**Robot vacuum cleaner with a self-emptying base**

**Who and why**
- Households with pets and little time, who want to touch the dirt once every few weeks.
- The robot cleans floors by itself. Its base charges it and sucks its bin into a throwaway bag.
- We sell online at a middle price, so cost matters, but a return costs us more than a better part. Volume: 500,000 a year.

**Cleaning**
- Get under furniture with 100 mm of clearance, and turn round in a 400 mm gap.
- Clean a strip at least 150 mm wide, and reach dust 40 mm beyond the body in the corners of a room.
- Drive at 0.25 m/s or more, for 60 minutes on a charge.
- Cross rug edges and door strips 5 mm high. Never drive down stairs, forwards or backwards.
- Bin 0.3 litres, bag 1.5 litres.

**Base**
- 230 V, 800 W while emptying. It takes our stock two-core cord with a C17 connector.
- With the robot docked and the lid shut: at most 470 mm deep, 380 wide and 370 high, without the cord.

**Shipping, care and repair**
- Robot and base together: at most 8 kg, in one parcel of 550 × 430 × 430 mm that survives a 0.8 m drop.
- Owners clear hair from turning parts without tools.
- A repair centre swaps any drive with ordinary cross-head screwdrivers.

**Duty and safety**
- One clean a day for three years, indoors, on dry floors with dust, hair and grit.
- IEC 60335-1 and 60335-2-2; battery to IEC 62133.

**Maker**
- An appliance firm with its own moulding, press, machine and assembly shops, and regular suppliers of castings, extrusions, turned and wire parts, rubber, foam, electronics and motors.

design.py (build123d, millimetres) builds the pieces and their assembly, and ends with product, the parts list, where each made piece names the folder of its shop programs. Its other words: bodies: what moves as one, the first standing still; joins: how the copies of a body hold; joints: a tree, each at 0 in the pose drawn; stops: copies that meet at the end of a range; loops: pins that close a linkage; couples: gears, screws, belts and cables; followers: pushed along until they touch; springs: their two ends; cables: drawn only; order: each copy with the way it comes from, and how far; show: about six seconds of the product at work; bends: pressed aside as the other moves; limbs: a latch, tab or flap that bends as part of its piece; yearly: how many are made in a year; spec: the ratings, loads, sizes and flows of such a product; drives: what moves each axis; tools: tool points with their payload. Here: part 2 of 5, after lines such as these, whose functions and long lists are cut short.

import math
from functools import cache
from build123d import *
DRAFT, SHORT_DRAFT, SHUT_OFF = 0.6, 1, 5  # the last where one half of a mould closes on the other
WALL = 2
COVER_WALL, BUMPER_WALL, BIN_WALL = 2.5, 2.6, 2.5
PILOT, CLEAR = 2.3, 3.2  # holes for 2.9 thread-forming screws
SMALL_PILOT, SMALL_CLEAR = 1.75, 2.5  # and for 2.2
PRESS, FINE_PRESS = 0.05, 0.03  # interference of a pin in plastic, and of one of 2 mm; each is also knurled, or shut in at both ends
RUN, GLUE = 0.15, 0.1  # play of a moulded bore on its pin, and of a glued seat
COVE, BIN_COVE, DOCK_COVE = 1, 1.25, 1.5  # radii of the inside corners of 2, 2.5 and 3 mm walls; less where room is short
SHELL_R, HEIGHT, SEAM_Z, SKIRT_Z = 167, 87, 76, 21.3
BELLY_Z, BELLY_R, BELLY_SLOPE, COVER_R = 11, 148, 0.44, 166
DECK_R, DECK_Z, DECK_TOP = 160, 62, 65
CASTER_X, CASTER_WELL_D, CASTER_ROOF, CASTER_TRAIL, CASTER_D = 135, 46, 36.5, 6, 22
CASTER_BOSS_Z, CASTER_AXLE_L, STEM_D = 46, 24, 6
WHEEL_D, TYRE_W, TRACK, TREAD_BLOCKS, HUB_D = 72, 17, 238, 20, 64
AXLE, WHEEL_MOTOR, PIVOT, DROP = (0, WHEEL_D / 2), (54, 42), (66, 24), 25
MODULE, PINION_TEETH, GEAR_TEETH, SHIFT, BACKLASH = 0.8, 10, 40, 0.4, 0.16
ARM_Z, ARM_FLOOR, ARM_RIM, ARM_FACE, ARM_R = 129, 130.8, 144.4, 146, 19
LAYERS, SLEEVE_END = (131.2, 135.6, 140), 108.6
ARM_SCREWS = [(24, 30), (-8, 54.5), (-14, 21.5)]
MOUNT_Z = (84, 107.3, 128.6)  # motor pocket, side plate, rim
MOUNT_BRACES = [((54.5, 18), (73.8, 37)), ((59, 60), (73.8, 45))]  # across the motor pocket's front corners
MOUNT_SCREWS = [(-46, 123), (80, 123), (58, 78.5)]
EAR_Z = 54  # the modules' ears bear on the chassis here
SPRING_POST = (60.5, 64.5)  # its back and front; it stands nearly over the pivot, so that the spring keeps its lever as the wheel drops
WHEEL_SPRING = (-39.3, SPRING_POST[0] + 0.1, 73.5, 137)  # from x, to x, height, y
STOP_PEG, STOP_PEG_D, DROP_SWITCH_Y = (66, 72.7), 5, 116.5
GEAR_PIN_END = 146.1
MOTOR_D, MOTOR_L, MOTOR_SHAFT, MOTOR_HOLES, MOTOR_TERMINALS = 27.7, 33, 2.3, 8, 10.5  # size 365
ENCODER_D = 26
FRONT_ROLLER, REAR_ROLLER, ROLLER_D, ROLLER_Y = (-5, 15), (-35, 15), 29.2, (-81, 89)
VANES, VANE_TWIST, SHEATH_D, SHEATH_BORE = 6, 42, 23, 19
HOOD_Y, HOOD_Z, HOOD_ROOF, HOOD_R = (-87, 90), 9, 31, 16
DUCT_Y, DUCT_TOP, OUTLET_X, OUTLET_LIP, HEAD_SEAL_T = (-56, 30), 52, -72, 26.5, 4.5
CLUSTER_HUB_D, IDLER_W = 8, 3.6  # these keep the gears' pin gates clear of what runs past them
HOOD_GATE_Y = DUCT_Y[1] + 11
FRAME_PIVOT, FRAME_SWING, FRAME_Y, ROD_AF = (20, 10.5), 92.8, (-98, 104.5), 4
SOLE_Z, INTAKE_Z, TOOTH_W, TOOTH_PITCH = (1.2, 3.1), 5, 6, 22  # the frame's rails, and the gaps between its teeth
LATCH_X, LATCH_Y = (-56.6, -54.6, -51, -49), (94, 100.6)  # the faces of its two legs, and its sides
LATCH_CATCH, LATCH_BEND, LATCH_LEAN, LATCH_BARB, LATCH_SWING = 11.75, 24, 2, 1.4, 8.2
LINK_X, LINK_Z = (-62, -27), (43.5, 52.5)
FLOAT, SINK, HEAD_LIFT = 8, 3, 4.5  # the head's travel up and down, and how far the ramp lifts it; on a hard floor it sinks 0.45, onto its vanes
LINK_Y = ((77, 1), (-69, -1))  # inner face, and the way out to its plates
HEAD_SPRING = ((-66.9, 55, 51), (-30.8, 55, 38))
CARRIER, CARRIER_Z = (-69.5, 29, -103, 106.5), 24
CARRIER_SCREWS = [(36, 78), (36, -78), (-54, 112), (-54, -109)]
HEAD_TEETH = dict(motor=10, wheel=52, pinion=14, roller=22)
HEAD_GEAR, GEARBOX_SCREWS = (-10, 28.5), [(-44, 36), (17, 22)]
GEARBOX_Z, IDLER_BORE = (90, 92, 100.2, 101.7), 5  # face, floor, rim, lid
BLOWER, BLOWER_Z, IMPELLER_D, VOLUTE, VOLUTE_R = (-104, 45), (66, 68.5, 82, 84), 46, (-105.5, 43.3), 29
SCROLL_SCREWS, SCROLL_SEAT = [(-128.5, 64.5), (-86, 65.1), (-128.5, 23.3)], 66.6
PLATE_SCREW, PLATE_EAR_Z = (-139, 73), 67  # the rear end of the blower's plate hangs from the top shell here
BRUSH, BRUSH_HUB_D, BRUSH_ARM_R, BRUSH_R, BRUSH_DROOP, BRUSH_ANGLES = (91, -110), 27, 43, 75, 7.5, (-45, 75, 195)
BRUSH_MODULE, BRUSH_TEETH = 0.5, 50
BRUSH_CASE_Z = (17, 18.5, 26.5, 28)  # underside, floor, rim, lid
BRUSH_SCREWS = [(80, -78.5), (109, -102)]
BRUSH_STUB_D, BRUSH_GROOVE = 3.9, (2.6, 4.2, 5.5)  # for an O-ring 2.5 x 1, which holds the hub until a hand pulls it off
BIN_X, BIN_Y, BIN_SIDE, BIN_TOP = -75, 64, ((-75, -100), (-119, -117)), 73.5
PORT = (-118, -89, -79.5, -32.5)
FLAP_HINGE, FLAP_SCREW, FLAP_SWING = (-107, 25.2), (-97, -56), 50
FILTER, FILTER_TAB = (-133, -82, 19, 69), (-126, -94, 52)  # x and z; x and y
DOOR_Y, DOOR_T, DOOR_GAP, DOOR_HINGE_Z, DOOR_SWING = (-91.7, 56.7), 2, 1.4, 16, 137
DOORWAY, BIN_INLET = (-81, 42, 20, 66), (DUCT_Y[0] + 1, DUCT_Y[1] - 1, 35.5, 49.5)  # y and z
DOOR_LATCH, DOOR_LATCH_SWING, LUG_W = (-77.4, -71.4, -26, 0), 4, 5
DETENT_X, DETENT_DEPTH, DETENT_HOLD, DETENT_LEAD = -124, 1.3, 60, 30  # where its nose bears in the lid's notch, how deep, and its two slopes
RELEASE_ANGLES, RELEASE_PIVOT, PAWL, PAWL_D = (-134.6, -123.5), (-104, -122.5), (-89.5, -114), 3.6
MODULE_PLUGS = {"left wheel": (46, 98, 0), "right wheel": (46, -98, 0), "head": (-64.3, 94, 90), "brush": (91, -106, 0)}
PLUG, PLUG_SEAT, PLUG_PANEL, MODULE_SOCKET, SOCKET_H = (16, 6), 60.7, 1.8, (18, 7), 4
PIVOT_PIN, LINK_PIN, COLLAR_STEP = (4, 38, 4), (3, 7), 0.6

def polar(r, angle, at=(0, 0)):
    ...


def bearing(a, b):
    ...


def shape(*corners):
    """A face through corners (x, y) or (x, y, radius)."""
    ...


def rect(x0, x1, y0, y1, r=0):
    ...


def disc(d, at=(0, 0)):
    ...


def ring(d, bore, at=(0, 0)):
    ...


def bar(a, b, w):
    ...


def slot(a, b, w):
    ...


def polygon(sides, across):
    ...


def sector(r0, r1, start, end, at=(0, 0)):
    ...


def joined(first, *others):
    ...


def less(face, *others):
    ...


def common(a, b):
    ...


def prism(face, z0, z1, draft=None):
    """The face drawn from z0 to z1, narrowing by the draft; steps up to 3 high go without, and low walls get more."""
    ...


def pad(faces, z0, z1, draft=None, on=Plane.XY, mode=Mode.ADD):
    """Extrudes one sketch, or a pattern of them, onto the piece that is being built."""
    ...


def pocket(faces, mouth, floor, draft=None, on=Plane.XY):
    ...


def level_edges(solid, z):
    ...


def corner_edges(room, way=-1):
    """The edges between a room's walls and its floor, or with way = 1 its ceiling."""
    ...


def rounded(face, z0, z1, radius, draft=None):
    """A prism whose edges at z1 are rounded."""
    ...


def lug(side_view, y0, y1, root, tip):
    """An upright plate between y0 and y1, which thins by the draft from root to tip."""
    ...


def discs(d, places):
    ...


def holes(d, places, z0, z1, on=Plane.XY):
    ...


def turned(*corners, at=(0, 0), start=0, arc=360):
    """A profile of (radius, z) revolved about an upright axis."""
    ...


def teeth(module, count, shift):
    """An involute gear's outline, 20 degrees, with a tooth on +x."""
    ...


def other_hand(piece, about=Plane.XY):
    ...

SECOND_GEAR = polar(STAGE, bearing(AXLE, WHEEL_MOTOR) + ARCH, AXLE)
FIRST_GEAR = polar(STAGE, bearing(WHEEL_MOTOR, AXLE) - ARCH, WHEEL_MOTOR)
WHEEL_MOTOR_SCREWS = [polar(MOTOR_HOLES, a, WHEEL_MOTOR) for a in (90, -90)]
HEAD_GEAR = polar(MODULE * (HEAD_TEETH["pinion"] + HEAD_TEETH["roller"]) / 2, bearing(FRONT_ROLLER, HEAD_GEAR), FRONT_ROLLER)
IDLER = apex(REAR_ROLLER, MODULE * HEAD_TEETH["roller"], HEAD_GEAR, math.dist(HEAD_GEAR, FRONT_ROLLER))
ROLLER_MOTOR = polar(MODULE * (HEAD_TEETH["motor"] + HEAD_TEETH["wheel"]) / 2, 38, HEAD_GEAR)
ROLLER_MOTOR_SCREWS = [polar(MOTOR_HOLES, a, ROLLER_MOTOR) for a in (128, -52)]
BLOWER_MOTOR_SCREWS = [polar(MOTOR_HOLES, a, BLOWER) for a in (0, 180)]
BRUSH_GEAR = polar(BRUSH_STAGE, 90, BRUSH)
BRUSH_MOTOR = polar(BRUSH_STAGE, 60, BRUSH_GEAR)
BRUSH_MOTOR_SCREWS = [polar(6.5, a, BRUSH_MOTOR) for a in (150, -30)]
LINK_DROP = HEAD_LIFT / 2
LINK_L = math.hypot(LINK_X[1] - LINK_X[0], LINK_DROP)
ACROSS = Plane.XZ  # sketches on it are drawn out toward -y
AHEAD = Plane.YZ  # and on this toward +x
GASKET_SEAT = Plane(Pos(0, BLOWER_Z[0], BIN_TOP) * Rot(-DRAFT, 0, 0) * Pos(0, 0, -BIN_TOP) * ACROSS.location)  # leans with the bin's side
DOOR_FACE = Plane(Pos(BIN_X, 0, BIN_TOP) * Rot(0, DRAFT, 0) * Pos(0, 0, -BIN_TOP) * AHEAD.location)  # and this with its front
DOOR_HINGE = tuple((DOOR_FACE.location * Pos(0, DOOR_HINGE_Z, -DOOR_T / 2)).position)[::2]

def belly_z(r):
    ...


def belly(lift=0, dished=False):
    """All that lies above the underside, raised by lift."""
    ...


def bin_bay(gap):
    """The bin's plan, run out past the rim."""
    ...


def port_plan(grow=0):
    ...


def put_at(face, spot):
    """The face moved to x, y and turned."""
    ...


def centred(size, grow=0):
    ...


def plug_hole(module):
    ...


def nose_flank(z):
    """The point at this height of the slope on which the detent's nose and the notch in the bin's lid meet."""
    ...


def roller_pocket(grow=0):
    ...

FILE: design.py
def make_caster_fork():
    """The axle snaps into a keyhole in each cheek, and is pulled out with the roller to clear hair."""
    axle = x, z = (-CASTER_TRAIL, CASTER_D / 2)
    with BuildPart() as part:
        pad(disc(CASTER_WELL_D - 3), 34, 15)
        fillet(part.edges().sort_by(Axis.Z)[0], 1.5)
        hollow = prism(disc(CASTER_WELL_D - 6.2), 34, 17) - prism(rect(-30, 7.6, -12.5, 12.5, 5), 16, 25.5) - prism(disc(STEM_D + 3.8), 25, 35)
        hollow = hollow.solid()
        hollow = hollow.fillet(COVE, hollow.edges().filter_by(GeomType.ELLIPSE))
        add(hollow.fillet(0.8 * COVE, level_edges(hollow, 17)), mode=Mode.SUBTRACT)
        cheek = shape((axle[0] - 7, 15.5), (axle[0] - 3.4, axle[1] - 4, 3), (axle[0] + 3.4, axle[1] - 4, 3), (axle[0] + 7, 15.5))
        for s in (1, -1):
            add((ACROSS.location * prism(cheek, -s * 10, -s * 14, 0)) & prism(rect(-20, 10, s * 10.5, s * 13.5), 15.5, 5))
        add(rounded(roller_pocket(), 15, 23.5, COVE), mode=Mode.SUBTRACT)
        holes(STEM_D - PRESS, [(0, 0)], 35, 27.2)
        keyhole = joined(disc(3.05, axle), shape((x - 1.3, z), (x - 1.3, z - 1.2), (x - 1.7, z - 4.2), (x + 1.7, z - 4.2), (x + 1.3, z - 1.2), (x + 1.3, z)))
        for s in (1, -1):
            add((ACROSS.location * prism(keyhole, -s * 10, -s * 13, 0)) & prism(rect(-20, 10, 0, s * (CASTER_AXLE_L / 2 + 0.25)), 6, 15), mode=Mode.SUBTRACT)
    return part.part


def make_caster_roller():
    with BuildPart() as part:
        with BuildSketch(Plane.XZ):
            with BuildLine():
                ThreePointArc((8.5, -10), (CASTER_D / 2, 0), (8.5, 10))
                Polyline((8.5, 10), (6.8, 10), (6.6, 1), (3.4, 1), (3.2, 10), (1.75, 10), (1.6, 7), (1.6, -7),
                         (1.75, -10), (3.2, -10), (3.4, -1), (6.6, -1), (6.8, -10), (8.5, -10))
            make_face()
        revolve(axis=Axis.Z)
    return part.part


STEM_R = STEM_D / 2
STEM = [(0, 27.7), (STEM_R - 0.3, 27.7), (STEM_R, 28), (STEM_R, 35), (STEM_R + 1.5, 35), (STEM_R + 1.5, CASTER_ROOF), (STEM_R, CASTER_ROOF),
        (STEM_R, 48.2), (STEM_R - 0.3, 48.5), (0, 48.5)]
STEM_GROOVE = (4.8, CASTER_BOSS_Z, CASTER_BOSS_Z + 1.3)  # for an O-ring 4.7 x 1, which a pull by hand squeezes by a quarter through the bore


def make_caster_stem():
    with BuildPart() as part:
        add(turned(*STEM))
        pocket(ring(STEM_D + 2, STEM_GROOVE[0]), *STEM_GROOVE[1:])
    return part.part


def pin_profile(d, length, collar=0):
    r = (d + COLLAR_STEP * bool(collar)) / 2
    shank = [(0, -length), (d / 2 - 0.3, -length), (d / 2, 0.3 - length)] + ([(d / 2, -collar), (r, 0.3 - collar)] if collar else [])
    return shank + [(r, 0), (r + 1, 0), (r + 1, 0.9), (r + 0.7, 1.2), (0, 1.2)]


def headed_pin(*sizes):
    with BuildPart() as part:
        add(turned(*pin_profile(*sizes)))
    return part.part


def make_pivot_pin():
    return headed_pin(*PIVOT_PIN)


def make_link_pin():
    return headed_pin(*LINK_PIN)


def coil(outer, wire, length):
    with BuildPart() as part:
        pad(ring(outer, outer - 2 * wire), 0, length, 0)
    return part.part


# ---------------------------------------------------------------- wheel modules

def mount_outline(by=0, drop=0):
    return shape((by - 41, 17 + by - drop), (75 - by, 17 + by - drop), (75 - by, 61 - by, 4 - by),
                 (33 - by, 61 - by, COVE + by), (33 - by, 77 - by, 3 - by), (by - 41, 77 - by, 3 - by))


def motor_pocket(by=0, drop=0):
    return shape((30.3 + by, 17 + by - drop), (75 - by, 17 + by - drop), (75 - by, 61 - by, 4 - by), (30.3 + by, 61 - by, 0.8 * by))


def motor_bays():
    """What the pivot's boss and the two braces leave of the motor's pocket, with a cove in every corner."""
    ribs = [disc(7.2, PIVOT), *[bar(*ends, 1.3) for ends in (*MOUNT_BRACES, (PIVOT, (PIVOT[0], 18)))]]
    return [Face(bay.outer_wire().offset_2d(-1.3 * COVE).offset_2d(1.3 * COVE)) for bay in motor_pocket(1.8).cut(*ribs).faces()]


def make_right_wheel_mount():
    """The grey housing over the wheel, with a pocket for the motor; the pocket's floor and braces keep the arm's pivot square against the spring."""
    end, plate, rim = MOUNT_Z
    with BuildPart() as part:
        pad(mount_outline(), rim, plate)
        pad(motor_pocket(), rim, end)
        fillet(level_edges(part.part, plate).sort_by_distance((30.3, 40, plate))[0], 0.8 * COVE)
        add([rounded(bay, rim, end + 1.8, 0.8 * COVE) for bay in motor_bays()], mode=Mode.SUBTRACT)
        add(rounded(less(mount_outline(1.8, 8), rect(50, 75, 41, 61)), rim, plate + 1.8, 0.8 * COVE), mode=Mode.SUBTRACT)
        pocket(disc(9.5, PIVOT), plate + 1.8, plate + 1)
        pocket(slot((-2, 10), (-2, AXLE[1]), 58), plate, plate + 1.8)
        pad(rect(-42.6, -39.2, 64.5, 77), rim, WHEEL_SPRING[3] + 4.5)  # the spring hooks in here
        pad(shape((-40.9, rim), (-24, rim), (-39.2, WHEEL_SPRING[3] - 3.8), (-40.9, WHEEL_SPRING[3] - 3.8)), -75.2, -77, 0, ACROSS)
        holes(4 - PRESS, [PIVOT], plate - 13, plate + 1)
        pocket(disc(4.5, PIVOT), end, plate - 13)
        (x0, z0), (x1, z1), (x2, z2) = MOUNT_SCREWS
        pad([rect(x0 - 4, -40, EAR_Z - 2.5, EAR_Z), rect(74, x1 + 4, EAR_Z - 2.5, EAR_Z)], rim, z0 - 5, 0)
        pad(rect(x2 - 5, x2 + 5, EAR_Z - 2.5, EAR_Z), end, z2 - 4.5, 0)
        holes(CLEAR, [(x, z) for x, z in MOUNT_SCREWS], -EAR_Z + 2.5, -EAR_Z, ACROSS)
        pocket(plug_hole("left wheel"), -58, -62, 0, ACROSS)
        holes(2, [WHEEL_SPRING[2:]], -43, -38, AHEAD)
    return part.part


def make_left_wheel_mount():
    return other_hand(make_right_wheel_mount())


def arm_outline(by=0):
    lobes = discs(2 * (ARM_R - by), (AXLE, SECOND_GEAR, FIRST_GEAR))
    nose = rect(WHEEL_MOTOR[0] - 16 + by, WHEEL_MOTOR[0] + 7.3 - by, WHEEL_MOTOR[1] - 13 + by, WHEEL_MOTOR[1] + 13 - by, 5 - by)
    return joined(*lobes, nose)


def make_right_wheel_arm():
    """The swinging gear case. A ledge of the chassis stops its upper screw boss going up, and a rib on the deck its peg going down."""
    neck, d, step = slot(PIVOT, WHEEL_MOTOR, 11), PIVOT_PIN[0] + RUN, ARM_FLOOR - PIVOT_PIN[2] - 0.2
    back, front = SPRING_POST
    with BuildPart() as part:
        pad(joined(arm_outline(), *discs(5.4, ARM_SCREWS), neck), ARM_Z, ARM_FLOOR)
        pad(less(neck, slot(PIVOT, WHEEL_MOTOR, 7.4)), ARM_FLOOR, ARM_FLOOR + 5.7)
        pad(joined(arm_outline(), *discs(5.4, ARM_SCREWS)), ARM_FLOOR, ARM_RIM)
        add(rounded(arm_outline(1.8), ARM_RIM, ARM_FLOOR, 0.8 * COVE), mode=Mode.SUBTRACT)
        pad(shape((47, 64.4), (50.5, 61), (53, 54.2), (56, 54.2), (front, 66), (front, 76.5, 1), (back, 76.5, 1), (back, 69)), ARM_Z, WHEEL_SPRING[3] + 3.5)
        pocket(shape((50.3, 63.6, 0.6), (54.9, 55.8, 0.6), (63.4, 68, 0.6)), WHEEL_SPRING[3] + 3.5, ARM_FLOOR)
        pad(slot((front + 0.3, STOP_PEG[1]), STOP_PEG, STOP_PEG_D), ARM_Z, ARM_Z + 4.5)
        pad(disc(STOP_PEG_D, STOP_PEG), ARM_Z, DROP_SWITCH_Y - 2)
        pocket(disc(2.2, STOP_PEG), ARM_Z + 4.5, ARM_Z - 6)
        pad(disc(8, PIVOT), ARM_Z, SLEEVE_END)
        fillet(level_edges(part.part, ARM_Z).filter_by(GeomType.CIRCLE).filter_by(lambda e: e.is_closed), 0.8 * COVE)
        pad(disc(14.4, AXLE), ARM_Z, ARM_Z - 6)
        pad(disc(5, FIRST_GEAR), ARM_FLOOR, LAYERS[1] - 0.2)
        pad(disc(5, SECOND_GEAR), ARM_FLOOR, LAYERS[0] - 0.2)
        pad(disc(5, SECOND_GEAR), ARM_Z, ARM_Z - 4)
        pocket(disc(d + 0.3, PIVOT), step, SLEEVE_END, 0.5)  # the pivot bears at the sleeve's far end, and on its collar
        pocket(disc(d + COLLAR_STEP + 0.05, PIVOT), ARM_FLOOR, step, DRAFT)
        holes(11 - PRESS, [AXLE], ARM_Z - 3, ARM_FLOOR)
        pocket(disc(11.3, AXLE), ARM_Z - 6, ARM_Z - 3, 3)
        holes(2 - FINE_PRESS, [FIRST_GEAR], GEAR_PIN_END - 16, LAYERS[1])
        holes(2 - FINE_PRESS, [SECOND_GEAR], GEAR_PIN_END - 20, LAYERS[1])
        holes(10.1, [WHEEL_MOTOR], ARM_Z, ARM_FLOOR)
        holes(2.7, WHEEL_MOTOR_SCREWS, ARM_Z, ARM_FLOOR)
        pocket(discs(SMALL_PILOT + 0.1, ARM_SCREWS), ARM_RIM, ARM_RIM - 6.5)
        pocket(rect(WHEEL_SPRING[1] - 1, 57, WHEEL_SPRING[2] - 0.7, WHEEL_SPRING[2] + 0.7), WHEEL_SPRING[3] + 3.5, WHEEL_SPRING[3] + 1)
    return part.part


def make_left_wheel_arm():
    return other_hand(make_right_wheel_arm())


def make_right_arm_cover():
    with BuildPart() as part:
        pad(joined(arm_outline(0.1), *discs(5, ARM_SCREWS)), ARM_RIM, ARM_FACE)
        pad(disc(4.75, AXLE), ARM_RIM, LAYERS[0])  # the output gear's outer bearing
        pad(disc(5, SECOND_GEAR), ARM_RIM, LAYERS[2] - 0.4)
        pad(disc(5, FIRST_GEAR), ARM_RIM, ARM_RIM - 0.4)
        pad(discs(5, (FIRST_GEAR, SECOND_GEAR)), ARM_FACE, ARM_FACE + 1.4)
        holes(2.1, [FIRST_GEAR, SECOND_GEAR], LAYERS[1], GEAR_PIN_END + 0.2)
        holes(SMALL_CLEAR, ARM_SCREWS, ARM_RIM, ARM_FACE)
        pocket(disc(2, AXLE), ARM_FACE, ARM_FACE - 9)
    return part.part


def make_left_arm_cover():
    return other_hand(make_right_arm_cover())


def cluster(module, pinion, pinion_shift, wheel, pinion_w, wheel_w):
    """A pinion and a wheel in one, the wheel dished to an even web."""
    with BuildPart() as part:
        pad(teeth(module, pinion, pinion_shift), 0, pinion_w, 0)
        pad(teeth(module, wheel, -SHIFT), pinion_w, pinion_w + wheel_w, 0)
        pocket(ring(module * (wheel - 7), CLUSTER_HUB_D), pinion_w + wheel_w, pinion_w + wheel_w * 0.55)
        holes(2 + RUN, [(0, 0)], 0, pinion_w + wheel_w)
    return part.part


def make_cluster_gear():
    return cluster(MODULE, PINION_TEETH, SHIFT, GEAR_TEETH, LAYERS[1] - LAYERS[0], 3.8)


def pinion(module, bore, width):
    with BuildPart() as part:
        pad(teeth(module, PINION_TEETH, SHIFT), 0, width, 0)
        holes(bore - PRESS, [(0, 0)], 0, width)
    return part.part


def make_motor_pinion():
    return pinion(MODULE, MOTOR_SHAFT, 4)


def wheel_drive(grow=0):
    return common(disc(7.6 + 2 * grow), rect(-3 - grow, 3 + grow, -5, 5))


def make_output_gear():
    with BuildPart() as part:
        pad(teeth(MODULE, GEAR_TEETH, -SHIFT), LAYERS[0], LAYERS[0] + 3.8, 0)
        pocket(ring(MODULE * (GEAR_TEETH - 7), 9), LAYERS[0] + 3.8, LAYERS[0] + 2.2)
        pad(disc(10), LAYERS[0], ARM_FLOOR + 0.1)
        add(turned((0, 122.8), (3.8, 122.8), (4 - RUN / 2, 123.8), (4 - RUN / 2, ARM_FLOOR + 0.1), (0, ARM_FLOOR + 0.1)))
        pad(wheel_drive(), 122.8, 116.5)
        pocket(disc(4.6), LAYERS[0] + 3.8, 126)
        pocket(disc(PILOT + 0.15), 116.5, 124.8)
    return part.part


def tyre_keys(tight=0):
    """Lugs on the hub's rim; they drive the tyre and keep it on."""
    return [sector(HUB_D / 2 - 1, HUB_D / 2 + 0.8 - tight, a - 9, a + 9) for a in range(0, 360, 36)]


def make_wheel_hub():
    inner, outer, r = (TRACK - TYRE_W) / 2 + 0.4, (TRACK + TYRE_W) / 2 - 0.4, HUB_D / 2
    with BuildPart() as part:
        add(turned((0, inner), (r - 0.15, inner), (r, TRACK / 2), (r - 0.15, outer), (r - 1.8, outer), (r - 2.05, inner + WALL, COVE), (0, inner + WALL), start=18))
        pad(tyre_keys(), TRACK / 2 - 2.5, TRACK / 2 + 2.5, 0)
        pad(disc(11.6), inner + WALL, 122.5)
        pad([bar(polar(5, a), polar(HUB_D / 2 - 1, a), 1.3) for a in range(30, 390, 60)], inner + WALL, 120)
        pad(ring(18.8, 15.8), inner + WALL, outer)  # keeps hair from the bush
        pocket(wheel_drive(0.04), 122.5, 116.5)
        holes(6.2, [(0, 0)], inner, 113.8)
        holes(CLEAR, [(0, 0)], 113.8, 116.5)
    return part.part


def make_tyre():
    """Two staggered rows of blocks."""
    step = 360 / TREAD_BLOCKS
    with BuildPart() as part:
        pad(ring(WHEEL_D - 4, HUB_D - 0.6), -TYRE_W / 2, TYRE_W / 2, 0)
        for side in (1, -1):
            starts = [step * (k + side / 4 - 0.28) for k in range(TREAD_BLOCKS)]
            pad([sector(WHEEL_D / 2 - 3, WHEEL_D / 2, a, a + 0.56 * step) for a in starts], 0, side * TYRE_W / 2, 0)
        pocket(tyre_keys(PRESS / 2), -2.6, 2.6, 0)
    return part.part


def make_encoder_board():
    with BuildPart() as part:
        pad(disc(ENCODER_D), 0, 1)
        holes(5, [(0, 0)], 0, 1)
        holes(1.7, [(MOTOR_TERMINALS, 0), (-MOTOR_TERMINALS, 0)], 0, 1)
    return part.part


# ---------------------------------------------------------------- cleaning head

ROD_BORE = 4.8  # the frame's hexagonal rod turns in it


def hood_section(wall, foot):
    (x, z), r, rear = FRONT_ROLLER, HOOD_R + wall, REAR_ROLLER[0] - HOOD_R - abs(wall)
    with BuildSketch() as sketch:
        with BuildLine():
            Polyline((x + r, z), (x + r + 0.1, foot), (rear + (0.25 if wall else -0.25), foot),
                     (rear, z + r - 2 * (wall == 0)), *[(rear + 2, z + r)] * (wall == 0), (x, z + r))
            RadiusArc((x, z + r), (x + r, z), r)
        make_face()
    return sketch.face()

def make_head_hood():
    """The shroud over both rollers, with its throat, link towers and the floor of the duct"""
    (y0, y1), (px, pz), top = HOOD_Y, FRAME_PIVOT, HOOD_ROOF + WALL
    with BuildPart() as part:
        pad(hood_section(WALL, HOOD_Z), -y0, -y1, 0, ACROSS)
        for y, way in ((y0, 1), (y1, -1)):
            ear = shape((8, HOOD_Z), (px - 4.3, HOOD_Z), (px - 2, pz - 4.2, 2), (px + 4.3, pz - 4.2, 4), (px + 4.2, 15, 2), (20.2, 25.5, 2), (8, 25.5))
            lug(ear, y - way, y + way * 4.4, pz - 4.5, 26)
        x = GEARBOX_SCREWS[0][0]
        lug(shape((x - 3.2, top), (x + 3.2, top), (x + 3, 39, 2), (x - 3, 39, 2)), y1 + 1, y1 - 4.4, top, 40)
        pad(rect(-80, 30, y0, y1), 0, DECK_Z, 0, mode=Mode.INTERSECT)
        room = ((ACROSS.location * prism(hood_section(0, HOOD_Z - 1), -y0, -y1 - 1, 0)) & prism(rect(-70, 30, y0 + WALL - 0.2, 100), HOOD_Z - 1, top)).solid()
        add(room.fillet(COVE, room.faces().sort_by(Axis.Y)[0].edges().sort_by(Axis.Z)[1:]), mode=Mode.SUBTRACT)
        for y, way in LINK_Y:
            tower = shape((LINK_X[1] - 5, top), (LINK_X[1] + 5, top), (LINK_X[1] + 3.6, DECK_Z - FLOAT, 1.5), (LINK_X[1] - 3.6, DECK_Z - FLOAT, 1.5))
            lug(tower, y + way * 3.2, y + way * 7.1, top, DECK_Z)
            holes(3 - PRESS, [(LINK_X[1], z - LINK_DROP) for z in LINK_Z], -y, -y - way * 8, ACROSS)
        x, y, z = HEAD_SPRING[1]
        pad(rect(x + 0.7, x + 3.2, y - 3.5, y + 3.5), top, z + 3.5)
        pocket(rect(x, x + 4, y - 0.6, y + 0.6), z + 3.5, z + 1)
        pad(rect(OUTLET_X, -52, DUCT_Y[0] - 5, DUCT_Y[1] + 5), HOOD_ROOF, top)
        pad(rect(OUTLET_X, OUTLET_X + 1.8, DUCT_Y[0] - 5, HOOD_GATE_Y + 4), HOOD_ROOF, OUTLET_LIP)  # the lip runs on past the seal, and is gated there
        pad(rect(OUTLET_X, OUTLET_X + 1.8, DUCT_Y[1], HOOD_GATE_Y + 4), HOOD_ROOF, top)
        fillet(level_edges(part.part, HOOD_ROOF).filter_by(Axis.Y).filter_by_position(Axis.X, OUTLET_X + 1, -52).sort_by(SortBy.LENGTH)[-2:], COVE)
        pad([rect(-64, -8, DUCT_Y[0] - 3.4, DUCT_Y[0] - 2.15), rect(-64, -8, DUCT_Y[1] + 2.15, DUCT_Y[1] + 3.4)], top, top + 1.5)
        pocket(rect(-33, -9, *DUCT_Y, 5), HOOD_ROOF, top)
        pocket([shape((x - 4, HOOD_Z - 1), (x + 4, HOOD_Z - 1), (x + 3.95, z + 3.95), (x - 3.95, z + 3.95))
                for x, z in (FRONT_ROLLER, REAR_ROLLER)], -y0, -y0 - 3, 0, ACROSS)
        holes(ROD_BORE, [FRAME_PIVOT], -y0, -y1, ACROSS)
        holes(SMALL_PILOT, GEARBOX_SCREWS, -y1, 4.4 - y1, ACROSS)
    return part.part


def duct_section(wall):
    return shape((OUTLET_X - 4 * (wall < 0), HOOD_ROOF + WALL + 2 * wall), (-5.5 + wall, HOOD_ROOF + WALL + 2 * wall),
                 (-5.55 + wall, HOOD_ROOF + 2 * WALL), (-9 + wall, DUCT_TOP + wall, 13 + wall), (OUTLET_X - 4 * (wall < 0), DUCT_TOP + wall))


def make_head_duct():
    """Turns the air from the throat back into the bin"""
    (y0, y1), foot = DUCT_Y, HOOD_ROOF + WALL
    with BuildPart() as part:
        add((ACROSS.location * prism(duct_section(0), -y0 + 5, -y1 - 5, 0)) & prism(rect(-90, 0, y0 - WALL, y1 + WALL), foot, DUCT_TOP))
        pad(rect(OUTLET_X - 1, OUTLET_X + 2, y0 - 5.2, y1 + 5.2), foot, DUCT_TOP + 1.5)
        pocket(rect(OUTLET_X - 2, OUTLET_X, y0 - 6, y1 + 6), foot, DUCT_TOP + 2, 0)
        room = ((ACROSS.location * prism(duct_section(-1.8), -y0 + 5, -y1 - 5, 0)) & prism(rect(-90, 0, y0, y1), foot - 1, DUCT_TOP)).solid()
        corners = [e for e in room.edges() if abs(e.tangent_at().Y) < 0.5 and e.center().Z > foot and e.center().X > OUTLET_X]
        add(room.fillet(COVE, corners), mode=Mode.SUBTRACT)
    return part.part


def foam(outline, thickness):
    with BuildPart() as part:
        pad(outline, 0, thickness, 0)
    return part.part


def head_seal_plan():
    return less(rect(DUCT_Y[0] - 5, DUCT_Y[1] + 5, OUTLET_LIP, DUCT_TOP + 1.5, 2), rect(*DUCT_Y, HOOD_ROOF + WALL, DUCT_TOP - 2.7, 1))


def make_head_seal():
    """It slides on the bin as the head floats, so its sheet comes faced with a slip film"""
    return foam(head_seal_plan(), HEAD_SEAL_T)


def make_head_link():
    with BuildPart() as part:
        pad(joined(bar((0, 0), (LINK_L, 0), 4.6), *discs(6.8, [(0, 0), (LINK_L, 0)])), 0, 3)
        holes(3.15, [(0, 0), (LINK_L, 0)], 0, 3)
    return part.part


def carrier_notches():
    """For the duct and the spring's hook."""
    x = CARRIER[0]
    return [prism(rect(x - 3, x + 5, DUCT_Y[0] - 8, DUCT_Y[1] + 8), EAR_Z, HOOD_ROOF - SINK, SHUT_OFF),
            prism(rect(x - 0.5, x + 3, HEAD_SPRING[0][1] - 0.6, HEAD_SPRING[0][1] + 0.6), EAR_Z, EAR_Z - 2.5)]


def pin_notches():
    """For the cores of the link pins' holes."""
    return [prism(rect(LINK_X[0] - 2.6, LINK_X[0] + 2.6, y + way * 27.2, way * 200), EAR_Z, LINK_Z[0] - 2.5) for y, way in LINK_Y]


def plug_shelf():
    x, y, _ = MODULE_PLUGS["head"]
    return rect(CARRIER[0], x + 4.9, y - 9.9, y + 9.9)


def make_head_carrier():
    """The module's frame: it hangs the head on its links, and its plate carries the blower"""
    x0, x1, y0, y1 = CARRIER
    with BuildPart() as part:
        pad(less(rect(x0, x1, y0, y1, 3), rect(x0 + WALL, x1 - WALL, y0 + WALL, y1 - WALL, 1)), EAR_Z, CARRIER_Z)
        add(carrier_notches() + pin_notches(), mode=Mode.SUBTRACT)
        ears = [rect(x1 - 4, x + 4.5, y - 4.5, y + 4.5, 2.5) if x > 0 else slot((x, y), (x, y - math.copysign(10, y)), 9) for x, y in CARRIER_SCREWS]
        pad([less(ear, rect(x0 + 1, x1 - 1, y0 + 1, y1 - 1)) for ear in ears], EAR_Z - 2.5, EAR_Z)
        holes(CLEAR, CARRIER_SCREWS, EAR_Z - 2.5, EAR_Z)
        pad(plug_shelf(), EAR_Z, PLUG_SEAT, SHUT_OFF)
        pocket(rect(x0 + WALL, 0, 0, y1), EAR_Z, PLUG_SEAT - PLUG_PANEL)
        pocket(plug_hole("head"), PLUG_SEAT, PLUG_SEAT - PLUG_PANEL)
        for y, way in LINK_Y:
            plate = shape((x0 + 1, 39.5), (LINK_X[0] + 3.6, 39.5, 2), (LINK_X[0] + 3.9, EAR_Z - 1), (LINK_X[0] + 3.6, 56.5, 2), (x0 + 1, 56.5, 1))
            lug(plate, y + way * 3.3, y + way * 7.2, 57, 39)
            holes(3 - PRESS, [(LINK_X[0], z) for z in LINK_Z], -y, -y - way * 40, ACROSS)
        x, y = PLATE_SCREW
        plate = shape((x0 + 0.5, CARRIER_Z), (x0 + 0.5, EAR_Z), (-74, EAR_Z), (-74, BIN_TOP - 0.2, 2), (x - 4.5, BIN_TOP - 0.2, 2), (x - 4.5, PLATE_EAR_Z - 5),
                      (-137, EAR_Z - 4), (-137, 15.9), (-134, 15.9), (-134, BELLY_Z + 0.3), (-77.6, BELLY_Z + 0.3), (-77.6, 15), (-74, 15), (-74, CARRIER_Z))
        pad(plate, -BLOWER_Z[0], -BLOWER_Z[1], 0, ACROSS)
        ear = shape((x - 4.3, BLOWER_Z[1]), (x + 4.3, BLOWER_Z[1]), (x + 4.1, y + 3.5, 2), (x - 4.1, y + 3.5, 2))
        pad(less(ear, slot(PLATE_SCREW, (x, y + 10), CLEAR)), PLATE_EAR_Z - 2.5, PLATE_EAR_Z)
        pad(shape((-77.6, BIN_Y + 1.2), (-77.6, 76), (-127, 76), (-134, 69), (-134, BIN_Y + 1.2)), BELLY_Z + 0.3, BELLY_Z + 2.3)
        roots = [(x0, y, EAR_Z - 15) for y in BLOWER_Z[:2]] + [(BLOWER[0], BLOWER_Z[1], BELLY_Z + 2.3)]
        fillet([part.edges().sort_by_distance(at)[0] for at in roots], 0.8 * COVE)
        spokes = [bar(polar(-14, a, BLOWER), polar(14, a, BLOWER), 1.4) for a in (45, -45)]  # they keep a finger from the impeller
        pocket(list(disc(25, BLOWER).cut(*spokes).faces()), -60, -70, 0, ACROSS)
        holes(SMALL_CLEAR, SCROLL_SCREWS, -60, -70, ACROSS)
        holes(4.6, SCROLL_SCREWS, -60, -SCROLL_SEAT, ACROSS)
        pad(blower_gasket_plan(), 0, -1, 0, GASKET_SEAT)
    return part.part


def blower_gasket_plan():
    return less(rect(-136, -79, 16, 72, 3), rect(-131.5, -83.5, 20.5, 67.5, 2))


def make_blower_gasket():
    return foam(blower_gasket_plan(), 3)


def scroll_outline(by=0):
    return joined(disc(2 * (VOLUTE_R - by), VOLUTE), rect(VOLUTE[0] + 1, -76 + 3 * by, 14.7 + by, 34 - by))


def right_scroll():
    face, floor, back = BLOWER_Z[1:]
    with BuildPart() as part:
        outline = joined(scroll_outline(), *[slot(at, VOLUTE, 5.4) for at in SCROLL_SCREWS])
        pad(outline, floor, back)
        pad(less(outline, scroll_outline(1.8)), floor, face)
        pocket(discs(SMALL_PILOT + 0.1, SCROLL_SCREWS), face, face + 6)
        holes(8.1, [BLOWER], floor, back)
        holes(2.2, BLOWER_MOTOR_SCREWS, floor, back)
    return part.part


def make_blower_scroll():
    return other_hand(right_scroll())


def make_impeller():
    """Nine backward-curved vanes on a disc; at 20,000 rpm it draws about 1.4 kPa."""
    with BuildPart() as part:
        pad(disc(IMPELLER_D), 78.6, 80)
        vane = sector(14.6, 16.1, -102, -44, (10.9, 7.3))
        pad([vane.rotate(Axis.Z, a) for a in range(0, 360, 40)], 78.6, BLOWER_Z[1] + 0.6)
        pad(disc(5.6), 78.6, 73)
        holes(2 - FINE_PRESS / 2, [(0, 0)], 73, 80)
    return part.part


def gearbox_room(grow=0):
    gears = [disc(2 * (r + grow), at) for at, r in ((FRONT_ROLLER, 10.1), (REAR_ROLLER, 10.1), (IDLER, 10.1), (HEAD_GEAR, 21.8))]
    return joined(*gears, slot(*ROLLER_MOTOR_SCREWS, 6 + 2 * grow), disc(13 + 2 * grow, ROLLER_MOTOR), bar(ROLLER_MOTOR_SCREWS[1], HEAD_GEAR, 6 + 2 * grow),
                  bar(ROLLER_MOTOR_SCREWS[0], HEAD_GEAR, 6 + 2 * grow))


def gearbox_outline():
    return joined(gearbox_room(1.6), *[slot(at, IDLER if at[0] < 0 else HEAD_GEAR, 5.6) for at in GEARBOX_SCREWS], shape(GEARBOX_SCREWS[0], REAR_ROLLER, IDLER))


def right_gearbox():
    face, floor, rim, _ = GEARBOX_Z
    rollers = (FRONT_ROLLER, REAR_ROLLER)
    with BuildPart() as part:
        pad(joined(gearbox_outline(), rect(-53, 12, HOOD_Z, HOOD_ROOF + WALL), shape((-59.2, HOOD_Z), (-52, HOOD_Z), (-52, 22), (-59.2, 13))), face, floor)
        pad(less(gearbox_outline(), gearbox_room()), floor, rim)
        x, z = LATCH_X[0], LATCH_CATCH  # the frame's latch catches on this rib
        pad(shape((-59.2, HOOD_Z), (x - 0.1, HOOD_Z), (x - 0.1, z - 0.3), (x - LATCH_BARB, z - 0.05), (-59.2, z - 0.05)), face, rim, 0.5)
        pad(discs(14.6, rollers), face, face - 4)
        pad([disc(5, HEAD_GEAR), disc(7, IDLER)], floor, floor + 0.2)
        pad(disc(IDLER_BORE - RUN, IDLER), floor, floor + 4, 0)
        pocket(disc(2, IDLER), face, floor + 2.5)
        pocket(discs(11.3, rollers), face - 4, face)
        holes(11.15, rollers, face, floor)
        pocket(disc(3.6, (-38.3, 31.3)), rim, floor)
        holes(2 - FINE_PRESS, [HEAD_GEAR], face + 0.7, floor + 1)
        holes(10.1, [ROLLER_MOTOR], face, floor)
        holes(2.7, ROLLER_MOTOR_SCREWS, face, floor)
        pocket(discs(SMALL_CLEAR + 0.3, GEARBOX_SCREWS), rim, face)
    return part.part


def make_roller_gearbox():
    return other_hand(right_gearbox())


def right_gearbox_lid():
    _, floor, rim, lid = GEARBOX_Z
    with BuildPart() as part:
        pad(gearbox_outline(), rim, lid)
        pad(ring(5.6, 3, REAR_ROLLER), rim, floor + 4.3)  # keeps the rear gear in its bearing, clear of its gate; the cluster covers the others
        pocket(disc(7, ROLLER_MOTOR), rim, rim + 0.35)  # clears the pinion's gate
        pad(disc(5, HEAD_GEAR), lid, lid + 2)
        holes(2.1, [HEAD_GEAR], rim, lid + 1.2)
        holes(SMALL_CLEAR, GEARBOX_SCREWS, rim, lid)
    return part.part


def make_roller_gearbox_lid():
    return other_hand(right_gearbox_lid())


def make_roller_cluster():
    return cluster(MODULE, HEAD_TEETH["pinion"], SHIFT / 2, HEAD_TEETH["wheel"], 4.1, 3.4)


def make_idler_gear():
    with BuildPart() as part:
        pad(teeth(MODULE, HEAD_TEETH["roller"], -SHIFT / 2), 0, IDLER_W, 0)
        pocket(ring(12.4, 8.4), IDLER_W, 2.2)
        holes(IDLER_BORE, [(0, 0)], 0, IDLER_W)
    return part.part


SQUARE_PEG, HEX_PEG = (4, 5.8), (6, 6.8)  # unlike, so that the rollers can't be swapped


def roller_gear(shift, peg):
    with BuildPart() as part:
        pad(teeth(MODULE, HEAD_TEETH["roller"], shift), 0, 3.8, 0)
        pad(disc(11), 0, -6.5, 0)
        add(rounded(polygon(peg[0], peg[1] + 0.2), -6.5, 1, COVE, 0), mode=Mode.SUBTRACT)
    return part.part


def make_front_roller_gear():
    return roller_gear(-SHIFT / 2, SQUARE_PEG)


def make_rear_roller_gear():
    return roller_gear(SHIFT / 2, HEX_PEG)


def sheath_keys(grow=0):
    """Ribs inside the sheath, by which the cores drive it"""
    return [bar(polar(SHEATH_BORE / 2 - 1.3 - 3 * grow, a), polar(SHEATH_BORE / 2 + 1, a), 2 + 2 * grow) for a in range(45, 360, 90)]


def make_roller_sheath():
    """A rubber tube with chevron vanes and rows of nubs between them."""
    half, r = (ROLLER_Y[1] - ROLLER_Y[0]) / 2, SHEATH_D / 2
    with BuildPart() as part:
        blade = shape((r - 1, -1), (ROLLER_D / 2 - 0.05, 0.2), (ROLLER_D / 2 - 0.15, 1.3), (r - 1, 1))
        vane = Solid.extrude_linear_with_rotation(blade, (0, 0, 0), (0, 0, half), VANE_TWIST)
        pad(joined(ring(SHEATH_D, SHEATH_BORE), *sheath_keys()), 0, half, 0)
        add([vane.rotate(Axis.Z, 360 * k / VANES) for k in range(VANES)])
        lean = math.degrees(math.atan(math.radians(VANE_TWIST) * r / half))
        nub = Solid.make_box(1.4, 1.1, 6).moved(Rot(-lean, 0, 0) * Pos(r - 0.6, -0.55, -3))
        add([nub.moved(Location((0, 0, z), (0, 0, 360 * (k + 0.5) / VANES + VANE_TWIST * z / half))) for k in range(VANES) for z in range(7, int(half), 12)])
        mirror(about=Plane.XY)
    return part.part


def roller_core(peg=None):
    """Carries one end of the sheath; its fins taper toward the middle."""
    r = SHEATH_BORE / 2 + 0.15
    with BuildPart() as part:
        pad(disc(2 * r), 0, WALL)
        pad(ring(2 * r, 2 * r - 3), WALL, 8, 0.5)
        pad(disc(7.6), WALL, 44)
        fillet(level_edges(part.part, WALL).sort_by(SortBy.RADIUS)[:2], 0.8 * COVE)
        fin = shape((2.5, WALL), (r - 0.5, WALL), (r - 0.6, 10), (4.2, 43), (2.5, 43))
        add([((ACROSS.location * prism(fin, -1, 1, 0)) & prism(rect(0, 12, -0.95, 0.95), WALL, 44)).solid().rotate(Axis.Z, a) for a in range(0, 360, 90)])
        pocket(sheath_keys(0.1), 0, 8, 0)
        if peg:
            pad(polygon(peg[0], peg[1] + 0.1), 0, -7.8, 2)  # tapered, so that the roller tilts out
            fillet(part.faces().filter_by(Plane.XY).sort_by(Axis.Z)[1].inner_wires()[0].edges(), COVE / 2)
            add(rounded(disc(3.5), -7.8, 24.5, 0.8 * COVE), mode=Mode.SUBTRACT)
        else:
            pocket(disc(4.8), 0, 26)
        pocket(disc(4.6), 44, 33.5)
        holes(4 - PRESS, [(0, 0)], 33.5, 26)
    return part.part


def make_square_drive_core():
    return roller_core(SQUARE_PEG)


def make_hex_drive_core():
    return roller_core(HEX_PEG)


def make_idle_core():
    return roller_core()


ROLLER_SHAFT = (-89, 58)  # shut in between the drive core and the end cap


def make_roller_shaft():
    with BuildPart() as part:
        pad(disc(4), 0, ROLLER_SHAFT[1] - ROLLER_SHAFT[0], 0)
    return part.part


def make_roller_end_cap():
    with BuildPart() as part:
        pad(disc(17), 0, 2)
        pad(polygon(4, 7.7), 2, 8, 0)
        holes(4 + RUN, [(0, 0)], 0, 6.7)
    return part.part


FRAME_TOE = [(13, SOLE_Z[0]), polar(13, 30, (13, SOLE_Z[0]))]  # the lead-in under teeth, rails and cheeks
TEETH_Y = [sum(ROLLER_Y) / 2 + TOOTH_PITCH * k for k in range(-3, 4)]


def intake_gaps():
    """Crumbs pass under the front rail here, or lift the head on its slope."""
    side = shape((9, 0), (22, 0), (22, INTAKE_Z + 1.2), (13, INTAKE_Z), (9.5, INTAKE_Z))
    starts, ends = [ROLLER_Y[0] + 3] + [y + TOOTH_W / 2 for y in TEETH_Y], [y - TOOTH_W / 2 for y in TEETH_Y] + [ROLLER_Y[1] - 7]
    return [(ACROSS.location * prism(side, -110, 110, 0)) & prism(rect(0, 30, a, b), SOLE_Z[0], 7) for a, b in zip(starts, ends)]


def rear_rail(side_view):
    """A side view drawn from one side rail to the other; its ends lean."""
    return (ACROSS.location * prism(side_view, -110, 110, 0)) & prism(rect(-100, 0, -83.4, 90.9), 2, 10, SHUT_OFF)


def make_roller_frame():
    """Holds the rollers in. Both cheeks are keyed on the steel rod that it swings on, so that the latch on the left holds the right rail up too."""
    (y0, y1), (px, pz), (right, left), (sole, top), (heel, toe) = HOOD_Y, FRAME_PIVOT, FRAME_Y, SOLE_Z, FRAME_TOE
    with BuildPart() as part:
        # front rail, with the teeth that keep cords out
        pad(shape((9.5, sole), heel, polar(9.8, 30, heel), (21.5, 7.8), (13, INTAKE_Z + 1.5), (9.5, INTAKE_Z + 1.5)), -right - 1, 1 - left, 0, ACROSS)
        add(intake_gaps(), mode=Mode.SUBTRACT)
        hollow = ACROSS.location * prism(shape((9, top), (12.6, top), (20, 7.4), (20, 9), (9, 9)), -110, 110, 0)
        spans = [(y - 1.5, y + 1.5) for y in TEETH_Y] + [(right, ROLLER_Y[0] + 1.4), (ROLLER_Y[1] - 5.4, left)]
        add([hollow & prism(rect(0, 30, *span), 9, sole) for span in spans], mode=Mode.SUBTRACT)
        pocket([rect(15.2, 25, y - way * 0.3, y + way * 4.6) for y, way in ((y0, 1), (y1, -1))], 9, sole)
        pad([rect(5.6, 9.6, y - TOOTH_W / 2, y + TOOTH_W / 2) for y in TEETH_Y], sole, top)
        add(prism(rect(11.3, 13.1, right + 1, left - 1), top - 0.1, HOOD_Z - 0.1) - intake_gaps())
        # side rails, the left one notched round the latch's tab; rear rail
        notch = rect(-60, LATCH_X[2] - 0.2, LATCH_Y[0] - 0.5, LATCH_Y[1] + 0.5)
        pad([rect(-58, 13, right, -83.5), less(rect(-59, 13, 91, left), notch)], sole, top)
        add(rear_rail(shape((-46, 2), (-54, 2), (-60.5, 7.4), (-59.3, 8.8), (-53.4, 3.8), (-46, 3.8))))
        pocket([rect(-62, -54.5, max(y + 3.5, -83.4), y + 16.5) for y in range(-96, 65, 20)], 2, 10, 0)
        pad(rect(-54, -46, -90, 92), 2, 3.8)
        pad(rect(-52.8, -51.2, y0, y1 - 0.5), 3.5, HOOD_Z - 0.1)
        fillet(level_edges(part.part, 3.8).sort_by_distance((-51.2, 0, 3.8))[0], 0.8 * COVE)
        pad([slot((-20, -88), (-20, -78), 7), slot((-20, 83), (-20, 94), 7)], sole, top)
        pad([rect(x - 3.5, x + 3.5, -90, -87.4) for x, _ in (FRONT_ROLLER, REAR_ROLLER)], 3, FRONT_ROLLER[1] - 3.95)
        cheek = shape((-57, sole), heel, toe, (px + 4.2, pz + 4.3, 4), (px - 4.3, pz + 4.3, 3), (12, 11), (-50, 8), (-57, top))
        for y, way in ((right, 1), (left, -1)):
            lug(cheek, y, y + way * 2.6, sole, 15)
            fillet(level_edges(part.part, top).sort_by_distance((-20, y + way * 2.6, top))[0], 0.8 * COVE)
        pocket(put_at(polygon(6, ROD_AF - PRESS), (px, pz, 30)), -right, -left, 0, ACROSS)
        pocket([bar((x, y - 2.5), (x + 5, y + 2.5), 1) for x in range(-46, 6, 3) for y in (-92.3, 98.5)], sole, sole + 0.4)
    return part.part


def make_frame_rod():
    with BuildPart() as part:
        pad(put_at(polygon(6, ROD_AF), (0, 0, 30)), 0, FRAME_Y[1] - FRAME_Y[0], 0)
    return part.part


def make_frame_latch():
    """A hairpin spring with its foot welded to the frame. Its tab lies above the sole and behind the rail; a finger presses it forward,
    and the barb leaves the gearbox's rib. What drags on the tab as the robot drives draws the barb further in."""
    (x0, x1, x2, x3), foot, top, z, lean = LATCH_X, SOLE_Z[1], LATCH_BEND + 4, LATCH_CATCH, LATCH_LEAN
    with BuildPart() as part:
        profile = shape((x2, foot), (x3 + 3, foot), (x3 + 3, foot + 1.6), (x3, foot + 2.6), (x3, z), (x3 + lean, top, 3.4), (x0 + lean, top, 3.4),
                        (x0 + lean / 4, z + 4), (x0 - LATCH_BARB, z + 0.5), (x0 - LATCH_BARB, z), (x0, z), (x0, 6.5), (x0 - 1.4, 5.2), (x0 - 1.4, 2.4),
                        (x1, 2.4), (x1, z), (x1 + 0.9 * lean, top - 2, 1.5), (x2 + 0.9 * lean, top - 2, 1.5), (x2, z))
        for y in LATCH_Y:
            pad(profile, -sum(LATCH_Y) / 2, -y, 0.5, ACROSS)
    return part.part


# ---------------------------------------------------------------- side brush

def brush_room(grow=0):
    return joined(*discs(26.8 + 2 * grow, (BRUSH, BRUSH_GEAR)), disc(18.4 + 2 * grow, BRUSH_MOTOR))


def brush_outline():
    return joined(brush_room(1.6), *[slot(at, BRUSH_GEAR, 7) for at in BRUSH_SCREWS])


def make_brush_case():
    bottom, floor, rim, _ = BRUSH_CASE_Z
    with BuildPart() as part:
        pad(brush_outline(), bottom, floor)
        pad(less(brush_outline(), brush_room()), floor, rim)
        pad([ring(30, 27, BRUSH), disc(10.4, BRUSH)], bottom, BELLY_Z + 0.3)
        pad(disc(4.6, BRUSH_GEAR), bottom - 1.5, floor + 0.2, 0)
        pocket(disc(7.4, BRUSH), BELLY_Z, bottom)
        holes(7.2, [BRUSH], bottom, floor)
        holes(2 - FINE_PRESS, [BRUSH_GEAR], bottom - 0.5, floor + 1)
        pocket(discs(CLEAR + 0.3, BRUSH_SCREWS), rim, bottom)
    return part.part


def column_room():
    x, y, _ = MODULE_PLUGS["brush"]
    return ACROSS.location * prism(rect(x - 8.9, x + 8.9, BRUSH_CASE_Z[3] + 0.5, PLUG_SEAT - PLUG_PANEL + 0.1), -y - 5.4, -y + 3.3)


def make_brush_case_lid():
    _, floor, rim, top = BRUSH_CASE_Z
    with BuildPart() as part:
        pad(brush_outline(), rim, top)
        pad(disc(3.5, BRUSH), rim, floor)
        pad(disc(4.6, BRUSH_GEAR), rim, rim - 1.4)
        holes(2.1, [BRUSH_GEAR], floor, rim + 0.2)
        holes(6.3, [BRUSH_MOTOR], rim, top)
        holes(2.2, BRUSH_MOTOR_SCREWS, rim, top)
        holes(CLEAR, BRUSH_SCREWS, rim, top)
        pad(put_at(centred((21.4, 10.6)), MODULE_PLUGS["brush"]), top, PLUG_SEAT)  # a hollow column for the module's plug
        add(column_room(), mode=Mode.SUBTRACT)
        pocket(plug_hole("brush"), PLUG_SEAT, PLUG_SEAT - PLUG_PANEL - 0.2)
    return part.part


def make_brush_cluster():
    return cluster(BRUSH_MODULE, PINION_TEETH, SHIFT, BRUSH_TEETH, 3.4, 2.7)


def make_brush_pinion():
    return pinion(BRUSH_MODULE, 2, 3.2)


def make_brush_gear():
    floor = BRUSH_CASE_Z[1]
    with BuildPart() as part:
        pad(teeth(BRUSH_MODULE, BRUSH_TEETH, -SHIFT), floor + 0.4, floor + 3.3, 0)
        pocket(ring(21, 8), floor + 3.3, floor + 2)
        pad(disc(9), floor + 0.4, floor + 0.05)
        pad(disc(7), floor + 0.05, 10.8, 0)
        pad(polygon(4, 4.8), 10.8, 7)
        pad(disc(BRUSH_STUB_D), 7, 3.6, 0)
        pocket(ring(BRUSH_STUB_D + 1, BRUSH_GROOVE[0]), *BRUSH_GROOVE[1:])
        holes(3.6, [(0, 0)], floor + 3.3, 14.2)
        holes(1.75, [(0, 0)], 14.3, 8.5)  # cored out for an even wall
    return part.part


ARM_ROOT, ARM_HEIGHT, TUFT_ROOT, ARM_PEG = 7, 6.6, 35, (10, 9.4)  # the peg: its radius from the middle, and where its head begins
ARM_SLOPE = Plane(origin=(ARM_ROOT, 0, ARM_HEIGHT), x_dir=(math.cos(math.radians(BRUSH_DROOP)), 0, -math.sin(math.radians(BRUSH_DROOP))),
                  z_dir=(math.sin(math.radians(BRUSH_DROOP)), 0, math.cos(math.radians(BRUSH_DROOP))))


def make_brush_hub():
    r, turns = BRUSH_HUB_D / 2, (0, 120, 240)
    with BuildPart() as part:
        add(turned((0, 3.4), (6, 3.4, 3), (r, 8, 2), (r, 10.7), (0, 10.7), start=60))
        add([prism(sector(5.2, r - 1.7, a + 38, a + 82), 10.7, 8.6) for a in turns], mode=Mode.SUBTRACT)
        add([(ARM_SLOPE.location * prism(rect(-1.6, 12, -2.8, 2.8), -8, 1.6, 1)).rotate(Axis.Z, a) for a in turns], mode=Mode.SUBTRACT)
        holes(2.8, [polar(ARM_PEG[0], a) for a in turns], 5, 10.7)
        holes(4.2, [polar(ARM_PEG[0], a) for a in turns], ARM_PEG[1], 10.7)
        pocket(polygon(4, 4.88), 10.7, 7)
        holes(4.8, [(0, 0)], 3, 5.4)
        holes(BRUSH_STUB_D + 0.2, [(0, 0)], 5, 7)  # the ring catches below this bore
    return part.part


def make_bristle_tuft():
    droop, under = math.tan(math.radians(BRUSH_DROOP)), ARM_HEIGHT - 0.5
    knee = ARM_ROOT + (under + 0.15) / droop
    root = under - (TUFT_ROOT - ARM_ROOT) * droop
    with BuildPart() as part:
        pad(shape((TUFT_ROOT, root), (knee, -0.15, 30), (BRUSH_R, -0.15), (BRUSH_R, 1.15), (knee, 1.15, 30), (TUFT_ROOT, root + 1.3)), -4, 4, 0, ACROSS)
        pad(shape((TUFT_ROOT, -1.2), (TUFT_ROOT + 9, -1.2), (BRUSH_R, -3), (BRUSH_R, 3), (TUFT_ROOT + 9, 1.2), (TUFT_ROOT, 1.2)), -1, 6, 0, mode=Mode.INTERSECT)
    return part.part


def make_brush_arm():
    with BuildPart() as part:
        pad(shape((0, -2.5, 1), (BRUSH_ARM_R - ARM_ROOT, -2.3), (BRUSH_ARM_R - ARM_ROOT, 2.3), (0, 2.5, 1)), -1.6, 1.6, 0, ARM_SLOPE)
        x, z = ARM_PEG
        add(turned((0, ARM_HEIGHT), (1.45, ARM_HEIGHT), (1.45, z), (1.85, z), (1.2, 10.6), (0, 10.6), at=(x, 0)))
        add(make_bristle_tuft(), mode=Mode.SUBTRACT)
    return part.part


# ---------------------------------------------------------------- bin

def bin_plan(by=0):
    return common(bin_bay(-by), disc(2 * (SHELL_R - 0.4 - by)))


def bin_room(by=0):
    """The front wall stands back for the door and its gasket."""
    room = common(bin_plan(BIN_WALL + by), rect(-200, BIN_X - DOOR_T - DOOR_GAP - WALL - by, -200, 200))
    return room.fillet_2d(BIN_COVE + 1 - by, room.vertices())


def door_recess():
    return DOOR_FACE.location * rounded(rect(-120, 80, BELLY_Z + BIN_WALL, 80), 1, -DOOR_T - DOOR_GAP, COVE)


def tab_notch(grow=0):
    x0, x1, y = FILTER_TAB
    return rect(x0 - grow, x1 + grow, y - grow, 80, 5 + grow)


DOOR_LUGS = [(DOOR_Y[0] - 0.3, -1), (DOOR_Y[1] + 0.3, 1)]  # inner face, and the way out


def tunnel(grow=0):
    """The recess in the bin's floor; the flap lies against its sloping back."""
    (hx, hz), (x0, x1, _, _) = FLAP_HINGE, PORT
    side = shape((x0 - 12, 5), (x1 + 5, 5), (x1 + 5, hz + 1.3 + grow), (hx - 0.2 - 0.4 * grow, hz + 1.3 + grow), (x0 - 12, 6.9 + 1.3 * grow))
    return (ACROSS.location * prism(side, 0, 100, 0)) & prism(port_plan(grow), BELLY_Z + grow / 2, hz + 4)


def make_bin():
    """The dock empties it through its port; a hand, through the door in its front."""
    hx, hz = DOOR_HINGE
    with BuildPart() as part:
        add(prism(bin_plan(), BIN_TOP, BELLY_Z - 1) & belly())
        room = (prism(bin_room(), BIN_TOP, BELLY_Z) & belly(BIN_WALL)).solid()
        add(room.fillet(BIN_COVE, corner_edges(room)), mode=Mode.SUBTRACT)
        add(door_recess(), mode=Mode.SUBTRACT)
        pocket(doorway(), 0, -7, 0, DOOR_FACE)
        for y, way in DOOR_LUGS:
            side = ACROSS.location * prism(joined(disc(4.2, DOOR_HINGE), rect(hx - 3, hx, BELLY_Z + 2, hz + 2.1)), -110, 110, 0)
            add(side & (AHEAD.location * prism(rect(*sorted((y, y + way * LUG_W)), 0, 30), hx - 3, hx + 3)))
        holes(1.99, [DOOR_HINGE], -110, 110, ACROSS)  # only the pins' ridges grip: polycarbonate crazes round a tight pin
        pad(common(ring(2 * SHELL_R - 0.8, 2 * SHELL_R - 6.6), rect(-170, -100, BIN_Y - 1.5, BLOWER_Z[1])), BIN_TOP, SKIRT_Z)
        add(tunnel(1.8))
        add(tunnel(), mode=Mode.SUBTRACT)
        pocket(common(port_plan(-2.2), rect(-140, FLAP_HINGE[0] - 2, -100, 0)), BELLY_Z, 30, 0)  # what is left round it is the flap's seat
        pad(disc(5, FLAP_SCREW), FLAP_HINGE[1] + 2, FLAP_HINGE[1] + 8)
        holes(SMALL_PILOT, [FLAP_SCREW], FLAP_HINGE[1], FLAP_HINGE[1] + 7)
        pocket(rect(*FILTER, 2), -BIN_Y - 1, 5.5 - BIN_Y, 0, ACROSS)
        pad(common(tab_notch(1.9), rect(-140, -80, 0, BIN_Y - 1.5)), BELLY_Z + 1, FILTER[2])  # this wall seals on the filter's frame, round its tab
        pocket(tab_notch(), BELLY_Z - 1, FILTER[2] + 1)
        pocket([less(rect(-137, -79, 42, 70), rect(-136, -80, 43, 70)), rect(-98, -89, -26, 28, 1),
                less(rect(-154.5, -145.5, -12.5, 12.5, 2), rect(-153, -147, -10.5, 10.5))], BELLY_Z - 1, BELLY_Z + 0.7, 0)
        add(prism(rect(-152.5, -147.5, -10, 10, 1.8), BELLY_Z + 2, BELLY_Z - 1.2, 20))  # the rear skid, a roller in one with the bin
        add([turned((r, 10), (r + 0.9, 10), (r + 0.9, belly_z(r) + 0.9), (r, belly_z(r) + 0.5), start=-166, arc=25) for r in (151, 153.5, 156, 158.5, 161)],
            mode=Mode.SUBTRACT)  # finger grip
    return part.part

def make_bin_lid():
    """Its edges ride on the rails; the tooth under its right edge pushes the pawl aside, and is caught by it.
    The detent drops into the notch in its left edge. A tongue along its front edge latches the door, and is lifted with a thumb"""
    x0, x1, y0, y1 = DOOR_LATCH
    catch = polar(PAWL_D / 2, bearing(RELEASE_PIVOT, PAWL), PAWL)
    tip, heel = polar(0.85, 120, catch), polar(3.1, -60, catch)
    nose = (heel[0] + 7.5, heel[1])
    with BuildPart() as part:
        pad(joined(bin_plan(), common(rect(-170, BIN_X, 60, BLOWER_Z[1]), disc(2 * SHELL_R - 0.8)),
                   shape((BIN_X, -99), (BIN_X, -104), nose, (heel[0] - 2, heel[1]), (-97, -107))), BIN_TOP, BIN_TOP + WALL)
        pad(less(bin_room(0.15), bin_room(1.6)), BIN_TOP, BIN_TOP - 2.5)
        pad(shape((x0, y0), (x1, y0, 2), (x1, y1 + 3), (BIN_X, y1 + 8), (x0, y1 + 8)), BIN_TOP, BIN_TOP + WALL)
        pocket([rect(x0 - 1, x0, y0 - 1, y1), rect(x0, x1, y0 - 1, y0)], BIN_TOP, BIN_TOP + WALL)
        pad(shape((BIN_X + 0.05, BIN_TOP), (BIN_X + 0.05, BIN_TOP - 1.2), (BIN_X + 0.5, BIN_TOP - 1.2), (x1 - 0.6, BIN_TOP)), -y0 - 0.5, -y0 - 6, 0, ACROSS)
        pad(shape(tip, heel, nose, (tip[0] + 1.8, tip[1])), BIN_TOP, BIN_TOP - 3)
        notch = shape(nose_flank(BIN_TOP + WALL), (DETENT_X - 6, BIN_TOP + WALL), (DETENT_X - 6, BIN_TOP), nose_flank(BIN_TOP))
        pocket(notch, -BIN_Y - 0.4, -BLOWER_Z[1], 0, ACROSS)
    return part.part


def doorway(grow=0):
    y0, y1, z0, z1 = DOORWAY
    return rect(y0 - grow, y1 + grow, z0 - grow, z1 + grow, 4 + grow)


def make_bin_door():
    """A tailgate with the bin's inlet; a deep rim stiffens it against its gasket"""
    axis = (DOOR_HINGE_Z, -DOOR_T / 2)
    with BuildPart() as part:
        pad(rect(*DOOR_Y, DOOR_HINGE_Z - 1, BIN_TOP - 0.3), 0, -DOOR_T)
        pad(less(doorway(-1), doorway(-2.6)), -DOOR_T, -9)
        pocket(rect(*BIN_INLET, 3), 0, -DOOR_T)
        for y, way in zip(DOOR_Y, (1, -1)):
            pad(disc(4.2, axis), y, y + way * 6.8, 0, AHEAD)
            holes(2 + RUN, [axis], y, y + way * 5.3, AHEAD)
    return part.part


def make_door_gasket():
    """Squeezed 30% by the door"""
    return foam(less(doorway(3.2), doorway(0.2)), 2)


def make_port_flap():
    """Screwed to the recess's roof, it presses on its seat; the dock's suction bends it forward about the thin strip."""
    (hx, hz), (x0, x1, y0, y1) = FLAP_HINGE, PORT
    with BuildPart() as part:
        pad(rect(hx, x1 - 1.5, y0 + 1, y1 - 1), hz - 0.7, hz + 1.3)
        leaf = shape((hx + 0.5, hz + 0.6), (hx - 1, hz + 0.6), (x0 - 6, BELLY_Z + 1.4), (x0 - 4.4, BELLY_Z + 0.6), (hx + 0.5, hz - 0.7))
        ribs = shape((hx - 2.5, hz - 2), (x0 - 4.4, BELLY_Z + 0.9), (x0 - 2, BELLY_Z + 0.6), (hx - 2, hz - 5))
        blade = [ACROSS.location * prism(ribs, -y - 0.6, -y + 0.6, 0) for y in (y0 + 3 + k * (y1 - y0 - 6) / 4 for k in range(5))]
        blade.append(ACROSS.location * prism(leaf, -y0 - 0.6, -y1 + 0.6, 0))
        add([solid & prism(port_plan(-0.4), BELLY_Z, 30, 0) for solid in blade])
        holes(SMALL_CLEAR, [FLAP_SCREW], hz - 1, hz + 2)
    return part.part
